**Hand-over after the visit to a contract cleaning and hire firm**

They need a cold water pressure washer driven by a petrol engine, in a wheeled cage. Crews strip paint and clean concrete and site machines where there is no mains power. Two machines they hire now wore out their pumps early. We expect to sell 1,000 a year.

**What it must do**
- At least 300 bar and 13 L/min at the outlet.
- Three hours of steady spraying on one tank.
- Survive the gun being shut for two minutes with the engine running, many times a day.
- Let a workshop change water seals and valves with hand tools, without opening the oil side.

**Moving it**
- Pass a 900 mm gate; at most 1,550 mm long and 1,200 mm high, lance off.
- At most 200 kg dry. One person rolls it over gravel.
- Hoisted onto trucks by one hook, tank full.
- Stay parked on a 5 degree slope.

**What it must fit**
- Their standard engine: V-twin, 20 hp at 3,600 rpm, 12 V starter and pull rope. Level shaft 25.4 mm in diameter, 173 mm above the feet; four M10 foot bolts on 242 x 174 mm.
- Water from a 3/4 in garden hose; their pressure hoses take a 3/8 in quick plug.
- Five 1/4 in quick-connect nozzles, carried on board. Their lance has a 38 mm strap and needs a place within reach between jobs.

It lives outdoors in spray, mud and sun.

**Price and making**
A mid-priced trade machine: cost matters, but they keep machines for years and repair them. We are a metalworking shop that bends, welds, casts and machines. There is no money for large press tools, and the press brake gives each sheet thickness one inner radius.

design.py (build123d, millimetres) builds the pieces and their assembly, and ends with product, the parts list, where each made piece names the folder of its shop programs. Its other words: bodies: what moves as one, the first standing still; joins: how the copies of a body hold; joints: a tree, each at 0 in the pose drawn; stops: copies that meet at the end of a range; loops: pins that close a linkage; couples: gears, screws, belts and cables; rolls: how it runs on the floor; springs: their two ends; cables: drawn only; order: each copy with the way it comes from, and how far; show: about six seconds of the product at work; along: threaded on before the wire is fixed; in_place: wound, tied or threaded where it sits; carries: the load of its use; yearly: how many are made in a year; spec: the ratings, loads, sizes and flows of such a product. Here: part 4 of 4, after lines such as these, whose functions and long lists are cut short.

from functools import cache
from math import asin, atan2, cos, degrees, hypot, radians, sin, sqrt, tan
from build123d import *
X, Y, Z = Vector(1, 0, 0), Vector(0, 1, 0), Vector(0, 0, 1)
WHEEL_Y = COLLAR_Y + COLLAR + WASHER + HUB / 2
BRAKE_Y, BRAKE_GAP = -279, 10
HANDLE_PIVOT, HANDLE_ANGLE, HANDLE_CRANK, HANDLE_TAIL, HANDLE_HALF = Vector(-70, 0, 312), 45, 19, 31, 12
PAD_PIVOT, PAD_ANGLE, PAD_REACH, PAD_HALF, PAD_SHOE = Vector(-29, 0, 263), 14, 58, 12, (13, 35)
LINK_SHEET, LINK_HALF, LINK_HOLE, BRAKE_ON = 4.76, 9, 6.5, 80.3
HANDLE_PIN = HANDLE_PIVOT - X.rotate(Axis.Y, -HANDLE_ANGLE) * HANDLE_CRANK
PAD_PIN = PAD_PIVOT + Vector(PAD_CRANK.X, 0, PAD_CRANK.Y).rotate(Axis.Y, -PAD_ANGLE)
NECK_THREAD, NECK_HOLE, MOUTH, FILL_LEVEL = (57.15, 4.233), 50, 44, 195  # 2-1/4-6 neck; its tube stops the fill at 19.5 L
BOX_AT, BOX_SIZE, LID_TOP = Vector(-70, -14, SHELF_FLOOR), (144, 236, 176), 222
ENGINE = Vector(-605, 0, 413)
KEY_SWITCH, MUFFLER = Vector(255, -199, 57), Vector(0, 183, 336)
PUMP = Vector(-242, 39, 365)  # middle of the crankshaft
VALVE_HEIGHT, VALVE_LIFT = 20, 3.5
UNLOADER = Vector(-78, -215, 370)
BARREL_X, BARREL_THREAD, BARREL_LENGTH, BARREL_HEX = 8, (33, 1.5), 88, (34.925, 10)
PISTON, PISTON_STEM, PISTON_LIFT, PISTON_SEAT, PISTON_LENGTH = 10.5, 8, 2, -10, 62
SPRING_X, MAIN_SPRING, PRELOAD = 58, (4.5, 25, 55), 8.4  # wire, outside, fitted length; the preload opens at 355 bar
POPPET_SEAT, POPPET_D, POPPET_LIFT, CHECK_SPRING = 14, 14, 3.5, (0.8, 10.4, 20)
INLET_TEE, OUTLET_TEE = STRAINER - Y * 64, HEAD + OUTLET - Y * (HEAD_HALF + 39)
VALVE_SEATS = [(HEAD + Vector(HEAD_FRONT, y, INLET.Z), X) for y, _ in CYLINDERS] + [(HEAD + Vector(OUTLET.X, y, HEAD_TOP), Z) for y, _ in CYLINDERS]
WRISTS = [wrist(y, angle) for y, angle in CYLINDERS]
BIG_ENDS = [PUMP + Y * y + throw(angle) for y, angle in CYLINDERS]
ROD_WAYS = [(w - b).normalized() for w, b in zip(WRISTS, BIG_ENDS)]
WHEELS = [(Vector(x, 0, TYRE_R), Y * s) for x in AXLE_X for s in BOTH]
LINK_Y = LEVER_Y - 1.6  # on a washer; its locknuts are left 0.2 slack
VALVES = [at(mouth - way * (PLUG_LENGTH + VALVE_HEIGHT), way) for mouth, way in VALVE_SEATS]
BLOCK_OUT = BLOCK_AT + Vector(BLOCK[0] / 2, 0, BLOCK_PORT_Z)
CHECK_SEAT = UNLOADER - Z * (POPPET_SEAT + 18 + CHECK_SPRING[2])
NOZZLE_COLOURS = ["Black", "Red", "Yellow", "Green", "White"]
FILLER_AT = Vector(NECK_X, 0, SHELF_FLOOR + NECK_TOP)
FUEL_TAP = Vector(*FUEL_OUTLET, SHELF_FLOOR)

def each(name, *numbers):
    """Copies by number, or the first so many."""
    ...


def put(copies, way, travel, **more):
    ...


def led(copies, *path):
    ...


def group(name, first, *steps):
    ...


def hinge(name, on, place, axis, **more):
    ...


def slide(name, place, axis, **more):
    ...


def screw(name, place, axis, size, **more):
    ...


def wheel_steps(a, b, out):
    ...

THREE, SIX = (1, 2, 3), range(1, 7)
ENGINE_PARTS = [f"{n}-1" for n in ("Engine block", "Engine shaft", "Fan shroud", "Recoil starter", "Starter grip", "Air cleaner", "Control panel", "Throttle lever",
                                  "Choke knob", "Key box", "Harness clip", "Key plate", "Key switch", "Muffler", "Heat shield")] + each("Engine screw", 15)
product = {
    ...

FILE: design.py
    "joints": [
        *[hinge(f"wheel {i}", "frame", hub + out * WHEEL_Y, Y) for i, (hub, out) in enumerate(WHEELS, 1)],
        hinge("key", "frame", ENGINE + KEY_SWITCH, Y, range=[0, 90], holds_by=["Key switch-1", "Key plate-1"]),  # by the switch's own detents; it springs back from start to run
        screw("cap", FILLER_AT, Z, NECK_THREAD, range=[0, 1200], holds_by=["Cap gasket-1", "Filler neck-1"]),
        hinge("engine", "frame", ENGINE, Y),
        hinge("crank", "frame", PUMP, Y),
        *[hinge(f"rod {i}", "crank", p, Y) for i, p in enumerate(BIG_ENDS, 1)],
        *[slide(f"plunger {i}", p, X) for i, p in enumerate(WRISTS, 1)],
        *[slide(f"valve {i}", place.position, way, range=[0, VALVE_LIFT], holds_by="load")  # and by the cartridge's own spring
          for i, (place, (_, way)) in enumerate(zip(VALVES, VALVE_SEATS), 1)],
        slide("unloader", UNLOADER, X, range=[0, PISTON_LIFT]),
        slide("poppet", UNLOADER, -Z, range=[0, POPPET_LIFT]),
        screw("knob", UNLOADER, X, BARREL_THREAD, range=[0, 3400], holds_by=["Spring cap-1", "Piston housing-1"]),
        hinge("brake", "frame", HANDLE_PIVOT + Y * BRAKE_Y, -Y, range=[0, BRAKE_ON], holds_by=["Brake handle-1", "Wave washer-1"]),
        hinge("pad", "frame", PAD_PIVOT + Y * BRAKE_Y, -Y),
        hinge("link", "pad", PAD_PIN + Y * LINK_Y, -Y),
    ],
    "loops": [
        *[{"between": [f"rod {i}", f"plunger {i}"], "at": p, "axis": Y} for i, p in enumerate(WRISTS, 1)],
        {"between": ["link", "brake"], "at": HANDLE_PIN + Y * LINK_Y, "axis": Y},
    ],
    "stops": [
        {"joint": "brake", "at": 0, "between": ["Brake handle-1", "Brake gusset-1"]},
        {"joint": "brake", "at": BRAKE_ON, "between": ["Brake handle-1", "Brake link-1"]},
        {"joint": "unloader", "at": 0, "between": ["Shutter-1", "Bypass seat-1"]},
        {"joint": "unloader", "at": PISTON_LIFT, "between": ["Shutter-1", "Piston housing-1"]},
        {"joint": "poppet", "at": 0, "between": ["Check poppet-1", "Unloader body-1"]},
        {"joint": "poppet", "at": POPPET_LIFT, "between": ["Check poppet-1", "Outlet union-1"]},
        {"joint": "knob", "at": 0, "between": ["Spring cap-1", "Lock ring-1"]},
    ],
    "couples": [{"follows": "crank", "drive": "engine", "between": ["Pump pulley-1", "Engine pulley-1"], "belt": "Belt-2"}],
    "springs": [
        {"copy": "Unloader spring-1", "from": ["unloader", UNLOADER + X * SPRING_X], "to": ["knob", UNLOADER + X * (SPRING_X + MAIN_SPRING[2])]},
        {"copy": "Check spring-1", "from": ["frame", CHECK_SEAT], "to": ["poppet", CHECK_SEAT + Z * CHECK_SPRING[2]]},
    ],
    "rolls": {"along": X, "wheels": [[f"wheel {i}", f"Tyre-{i}"] for i in range(1, 5)]},

    "cables": [
        {"d": 14, "finish": "black rubber", "through": [["frame", p, way] for p, way in (  # fuel hose; its clips are not drawn
            (FUEL_TAP + (-28, 0, -20), -X), ((-40, 95, 612), (-1, 0.2, -0.5)), ((-200, 110, 560), (-1, 0, -0.4)), ((-375, 40, 420), -Z), ((-345, -70, 252), (-0.3, -1, -0.2)),
            ((-392, -150, 247), (-1, -1, 0)), ((-500, -205, 250), -X), (ENGINE + (60, -205, -156), (-1, 0, 1)))]},
        {"d": 9, "finish": "red rubber", "through": [["frame", p, way] for p, way in (  # battery plus to the starter solenoid
            (BOX_AT + (-42, 56, 190), -X), (BOX_AT + (-85, 56, 190), -X), ((-260, 70, 640), -Z), ((-385, 85, 460), (-1, 0, -1)), (ENGINE + (170, 54, 0), -Y))]},
        {"d": 9, "finish": "black rubber", "through": [["frame", p, way] for p, way in (  # battery minus to the engine block
            (BOX_AT + (-42, -56, 190), -X), (BOX_AT + (-85, -56, 190), -X), ((-250, -80, 720), (-0.6, 0, -1)), (ENGINE + (140, -70, 70), -X))]},
        {"d": 6, "finish": "black rubber", "through": [["frame", p, way] for p, way in (  # harness from the key box
            (ENGINE + (255, -160, 152), Z), (ENGINE + (222, -175, 250), (-0.5, 0, 1)), (ENGINE + (148, -175, 330), -X))]},
    ],
    "order": [
        {"put": ["Deck-1"]}, put(each("Deck rib", 3), -Z, 50),
        put("Side hoop-1", -X, 60), put("Handle post-1", X, 60),
        put(each("Cross tube", 3), Y, 40),
        group("far side", "Side hoop-2", put("Handle post-2", X, 60)), put("@far side", Y, 80),
        put("Lifting bow-1", Z, 60), put(["Shelf tab-1", "Wand bracket-1", "Brake gusset-1"], -Y, 60), put("Shelf tab-2", Y, 60),
        group("shelf", "Shelf-1", put("Shelf rail-1", -Z, 40), put(each("Shelf rib", 4), -Z, 40)),
        led("@shelf", -Z * 80, -X * 400, -Y * 600),
        *[step for pair, out in (((1, 2), -Y), ((3, 4), Y))
          for step in (put(each("Shelf washer", *pair), out, 10), put(each("Shelf bolt", *pair), out, 30), put(each("Shelf nut", *pair), -out, 20))],
        *[group(f"rod {i}", f"Connecting rod-{i}", put(each("Rod dowel", 2 * i - 1, 2 * i), -ROD_WAYS[i - 1], 10),
                put(f"Plunger rod-{i}", ROD_WAYS[i - 1], 40), put(f"Wrist pin-{i}", Y, 40)) for i in THREE],
        *[group(f"bolt {i}", f"Plunger bolt-{i}", *[put(f"Plunger {n}-{i}", -X, 25) for n in ("washer", "O-ring", "back-up ring")]) for i in THREE],
        *[group(f"retainer {i}", f"Seal retainer-{i}", put(f"Retainer O-ring-{i}", X, 15), put(f"Low pressure seal-{i}", -X, 10)) for i in THREE],
        group("head", "Manifold-1", put(each("High pressure seal", 3), -X, 30), *[put(f"@retainer {i}", -X, 20) for i in THREE]),
        *[group(f"plug {i}", f"Valve plug-{i}", *[put(f"Plug {n}-{i}", -VALVE_SEATS[i - 1][1], 10) for n in ("back-up ring", "O-ring")]) for i in SIX],
        group("blind housing", "Blind housing-1", put("Bearing shim-1", Y, 40), put("Housing O-ring-1", Y, 40), put("Bearing cup-1", Y, 30)),
        group("open housing", "Open housing-1", put("Bearing shim-2", -Y, 40), put("Housing O-ring-2", -Y, 40), put("Bearing cup-2", -Y, 30), put("Shaft seal-1", Y, 15)),

        group("slider", "Pump slider-1", put("Tension lug-1", -Z, 40), put(each("Slider nut", 4), Z, 10)),

        group(
            "pump", "Crankcase-1",
            *[put(f"@rod {i}", -X, 380) for i in THREE],
            put("Crankshaft-1", Y, 260, aside={f"{n}-{i}": X * 38 for n in ("Connecting rod", "Plunger rod", "Wrist pin") for i in THREE} | {c: X * 38 for c in each("Rod dowel", 6)}),
            *[step for i in THREE for step in (put(f"Rod cap-{i}", -ROD_WAYS[i - 1], 100), put(each("Rod screw", 2 * i - 1, 2 * i), -ROD_WAYS[i - 1], 100))],
            put("Bearing cone-1", -Y, 40), put("Bearing cone-2", Y, 130), put("@blind housing", -Y, 40), put("@open housing", Y, 130),
            put(each("Housing bolt", 4), -Y, 30), put(each("Housing bolt", 5, 6, 7, 8), Y, 30),
            put("Cover gasket-1", -X, 10), put("Rear cover-1", -X, 20), put([*each("Cover screw", 4), "Sight glass-1", "Drain plug-1"], -X, 30), put("Dipstick-1", Z, 130),
            *[put(each(n, 3), X, 110) for n in ("Oil seal", "Slinger", "Seal washer", "Plunger")], *[put(f"@bolt {i}", X, 30) for i in THREE],
            put("@head", X, 70), put(each("Manifold screw", 8), X, 90),
            *[step for i, (_, way) in enumerate(VALVE_SEATS, 1) for step in (put([f"Valve cage-{i}", f"Valve disc-{i}"], way, 50), put(f"@plug {i}", way, 30))],
            put(["Relief valve-1", "Pump protector-1"], Y, 20), put(["Inlet nipple-1", "Outlet tee-1"], -Y, 20),
            put("Strainer-1", -Y, 20), put("Inlet tee-1", -Y, 20), put("Inlet swivel-1", X, 20), put("Elbow-1", -Y, 20),
            put(["Elbow-3", "Easy-start valve-1"], -X, 20), put("Bleed hose-1", -X, 20),
            put("@slider", -Z, 40), put(each("Pump bolt", 4), -Z, 50),
        ),
        led("@pump", Z * 50, -Y * 30, X * 450),
        put(each("Slider washer", 4), -Z, 50), put(each("Slider bolt", 4), -Z, 50),
        put("Tension washer-1", X, 10), put("Tension bolt-1", X, 130),  # it only draws the belts tight; the slider's bolts, worked from under the deck, then hold them
        put(ENGINE_PARTS, -Y, 650), put(each("Engine bolt", 4), -Z, 50), put(each("Engine washer", 4), Z, 20), put(each("Engine nut", 4), Z, 20),
        group("guard back", "Guard back-1", put("Clinch nut-1", X, 10), put("Clinch nut-2", -X, 10)), put("@guard back", Y, 130),
        put(each("Guard bolt", 3), Z, 20), put(each("Guard nut", 3), -Z, 20),
        put(["Engine key-1", "Pump key-1"], X, 10), put(["Engine pulley-1", "Pump pulley-1"], Y, 110), put(["Engine bush-1", "Pump bush-1"], Y, 110),
        put(each("Bush bolt", 4), Y, 30), put(each("Bush screw", 2), X, 25),
        *[{"put": [belt], "in_place": "wound"} for belt in each("Belt", 3)],  # slipped over the pulleys with the slider run in, then tensioned
        put("Belt guard-1", Y, 110), put("Guard screw-1", -X, 20), put("Guard screw-2", X, 20),
        group(
            "linkage", "Brake link-1",
            put(each("Link screw", 2), -Y, 25), put(each("Link washer", 2), Y, 20), put(["Brake handle-1", "Brake pad-1"], Y, 80), put(each("Link nut", 2), Y, 15),
            put(each("Wave washer", 2), Y, 10), put(each("Pivot bush", 2), Y, 20),
        ),
        put("@linkage", -Y, 40), put(["Handle washer-1", "Pad washer-1"], -Y, 10), put(each("Pivot screw", 2), -Y, 40), led(each("Pivot nut", 2), Y * 15, Z * 160, -Y * 200),
        group("block", "Outlet block-1", put("Hex nipple-1", Z, 20), put("Hex nipple-2", X, 20), put("Quick plug-1", X, 20), put(each("Block bolt", 2), Z, 60)),
        group("seat", "Bypass seat-1", put("Seat O-ring-1", -X, 10)),
        group("piston", "Unloader piston-1", put("Stem O-ring-1", -X, 30), put("Stem back-up ring-1", -X, 30), put("Piston O-ring-1", X, 35), put("Piston back-up ring-1", X, 35)),
        group("barrel", "Piston housing-1", *[put(f"{n}-1", -X, 25) for n in ("Barrel back-up ring", "Barrel O-ring", "Unloader O-ring", "Unloader back-up ring")],
              put("@piston", X, 110), put("Shutter-1", -X, 15)),
        group("poppet", "Check poppet-1", put("Poppet O-ring-1", Z, 10)),
        group("union", "Outlet union-1", put("Unloader back-up ring-2", Z, 10), put("Unloader O-ring-2", Z, 10), put("Check spring-1", Z, 30), put("@poppet", Z, 25)),
        group("knob", "Spring cap-1", put("Unloader knob-1", X, 45)),
        group(
            "unloader", "Unloader body-1",
            put("@seat", X, 70), put("@union", -Z, 50), put("@barrel", X, 65), put("Thrust ball-1", X, 50), put("Spring guide-1", X, 50), put("Unloader spring-1", X, 60),
            put("Lock ring-1", X, 60), put("Ring screw-1", Z, 10), put("@knob", X, 45), put("Gauge plug-1", -Y, 15), put("Flare nipple-1", Z, 20), put("Elbow-2", -X, 20),
            put("@block", -Z, 20),
        ),
        led("@unloader", Z * 20, -X * 130, Z * 50, -Y * 200), put(each("Block nut", 2), -Z, 20),
        led([*each("Bypass hose end", 2), "Bypass hose-1"], Z * 25, -X * 130, -Y * 200),
        put(each("Axle", 2), -Y, 700), *wheel_steps(1, 3, -Y), *wheel_steps(2, 4, Y),
        put(each("Grip", 2), X, 150), put(each("Post plug", 2), -Z, 20),
        group("tank", "Fuel tank-1", put("Filler neck-1", Z, 50), put(each("Tank insert", 4), -Z, 15), put("Tank bushing-1", -Z, 15)),
        led("@tank", Z * 10, -X * 160, Z * 420),
        put(each("Tank washer", 4), -Z, 10), put([*each("Tank screw", 4), "Fuel valve-1"], -Z, 20), put(["Fuel cap-1", "Cap gasket-1"], Z, 30),
        put("Battery box-1", Z, 300), put(each("Box screw", 4), Z, 200), led(each("Box nut", 4), -Z * 45, Y * 420), put("Battery-1", Z, 200), put("Battery lid-1", Z, 60),
        {"put": ["Battery strap-1"], "in_place": "threaded"}, put("Buckle-1", Z, 30),
        {"put": [*each("Pressure hose end", 2), "Pressure hose-1"], "in_place": "threaded"},  # bent into place before its swivel nuts are run on
        put(each("Nozzle grommet", 5), -Y, 15),
        *[put([f"Nozzle-{i}", f"{colour} nozzle head-1"], -Y, 30) for i, colour in enumerate(NOZZLE_COLOURS, 1)],
    ],
    "show": [
        {"move": {"roll": -300}, "seconds": 1.2},
        {"move": {"brake": BRAKE_ON}, "seconds": 0.8},
        {"move": {"key": 90}, "seconds": 0.5},
        {"move": {"key": 45, "engine": 1800, "poppet": POPPET_LIFT, "knob": 360}, "seconds": 2.5, "steady": True},
        {"move": {"engine": 2520, "poppet": 0, "unloader": PISTON_LIFT}, "seconds": 1, "steady": True},
    ],
    "carries": [{"on": ["Fuel tank-1"], "newtons": 145}],
    "spec": {
        "size": [1390, 810, 1050],
        "mates": [["Manifold-1", "G1/2"], ["Outlet block-1", "G3/8"]],
        "loads": [{"in": n, "bar": 345} for n in ("Manifold-1", "Unloader body-1", "Outlet block-1")] + [{"on": "Lifting bow-1", "newtons": 1950, "way": Z}],
        "flows": [{"of": "water", "bar": 345, "in": INLET_TEE + X * 55, "out": BLOCK_OUT + X * 62, "bore": 6,
                   "open": {**{f"valve {i}": VALVE_LIFT for i in SIX}, "poppet": POPPET_LIFT}, "shut": {**{f"valve {i}": 0 for i in SIX}, "poppet": 0}},
                  {"of": "water", "bar": 345, "in": UNLOADER + Z * 25, "out": UNLOADER - X * 25, "bore": 6, "open": {"unloader": PISTON_LIFT}, "shut": {"unloader": 0}}],
    },
}
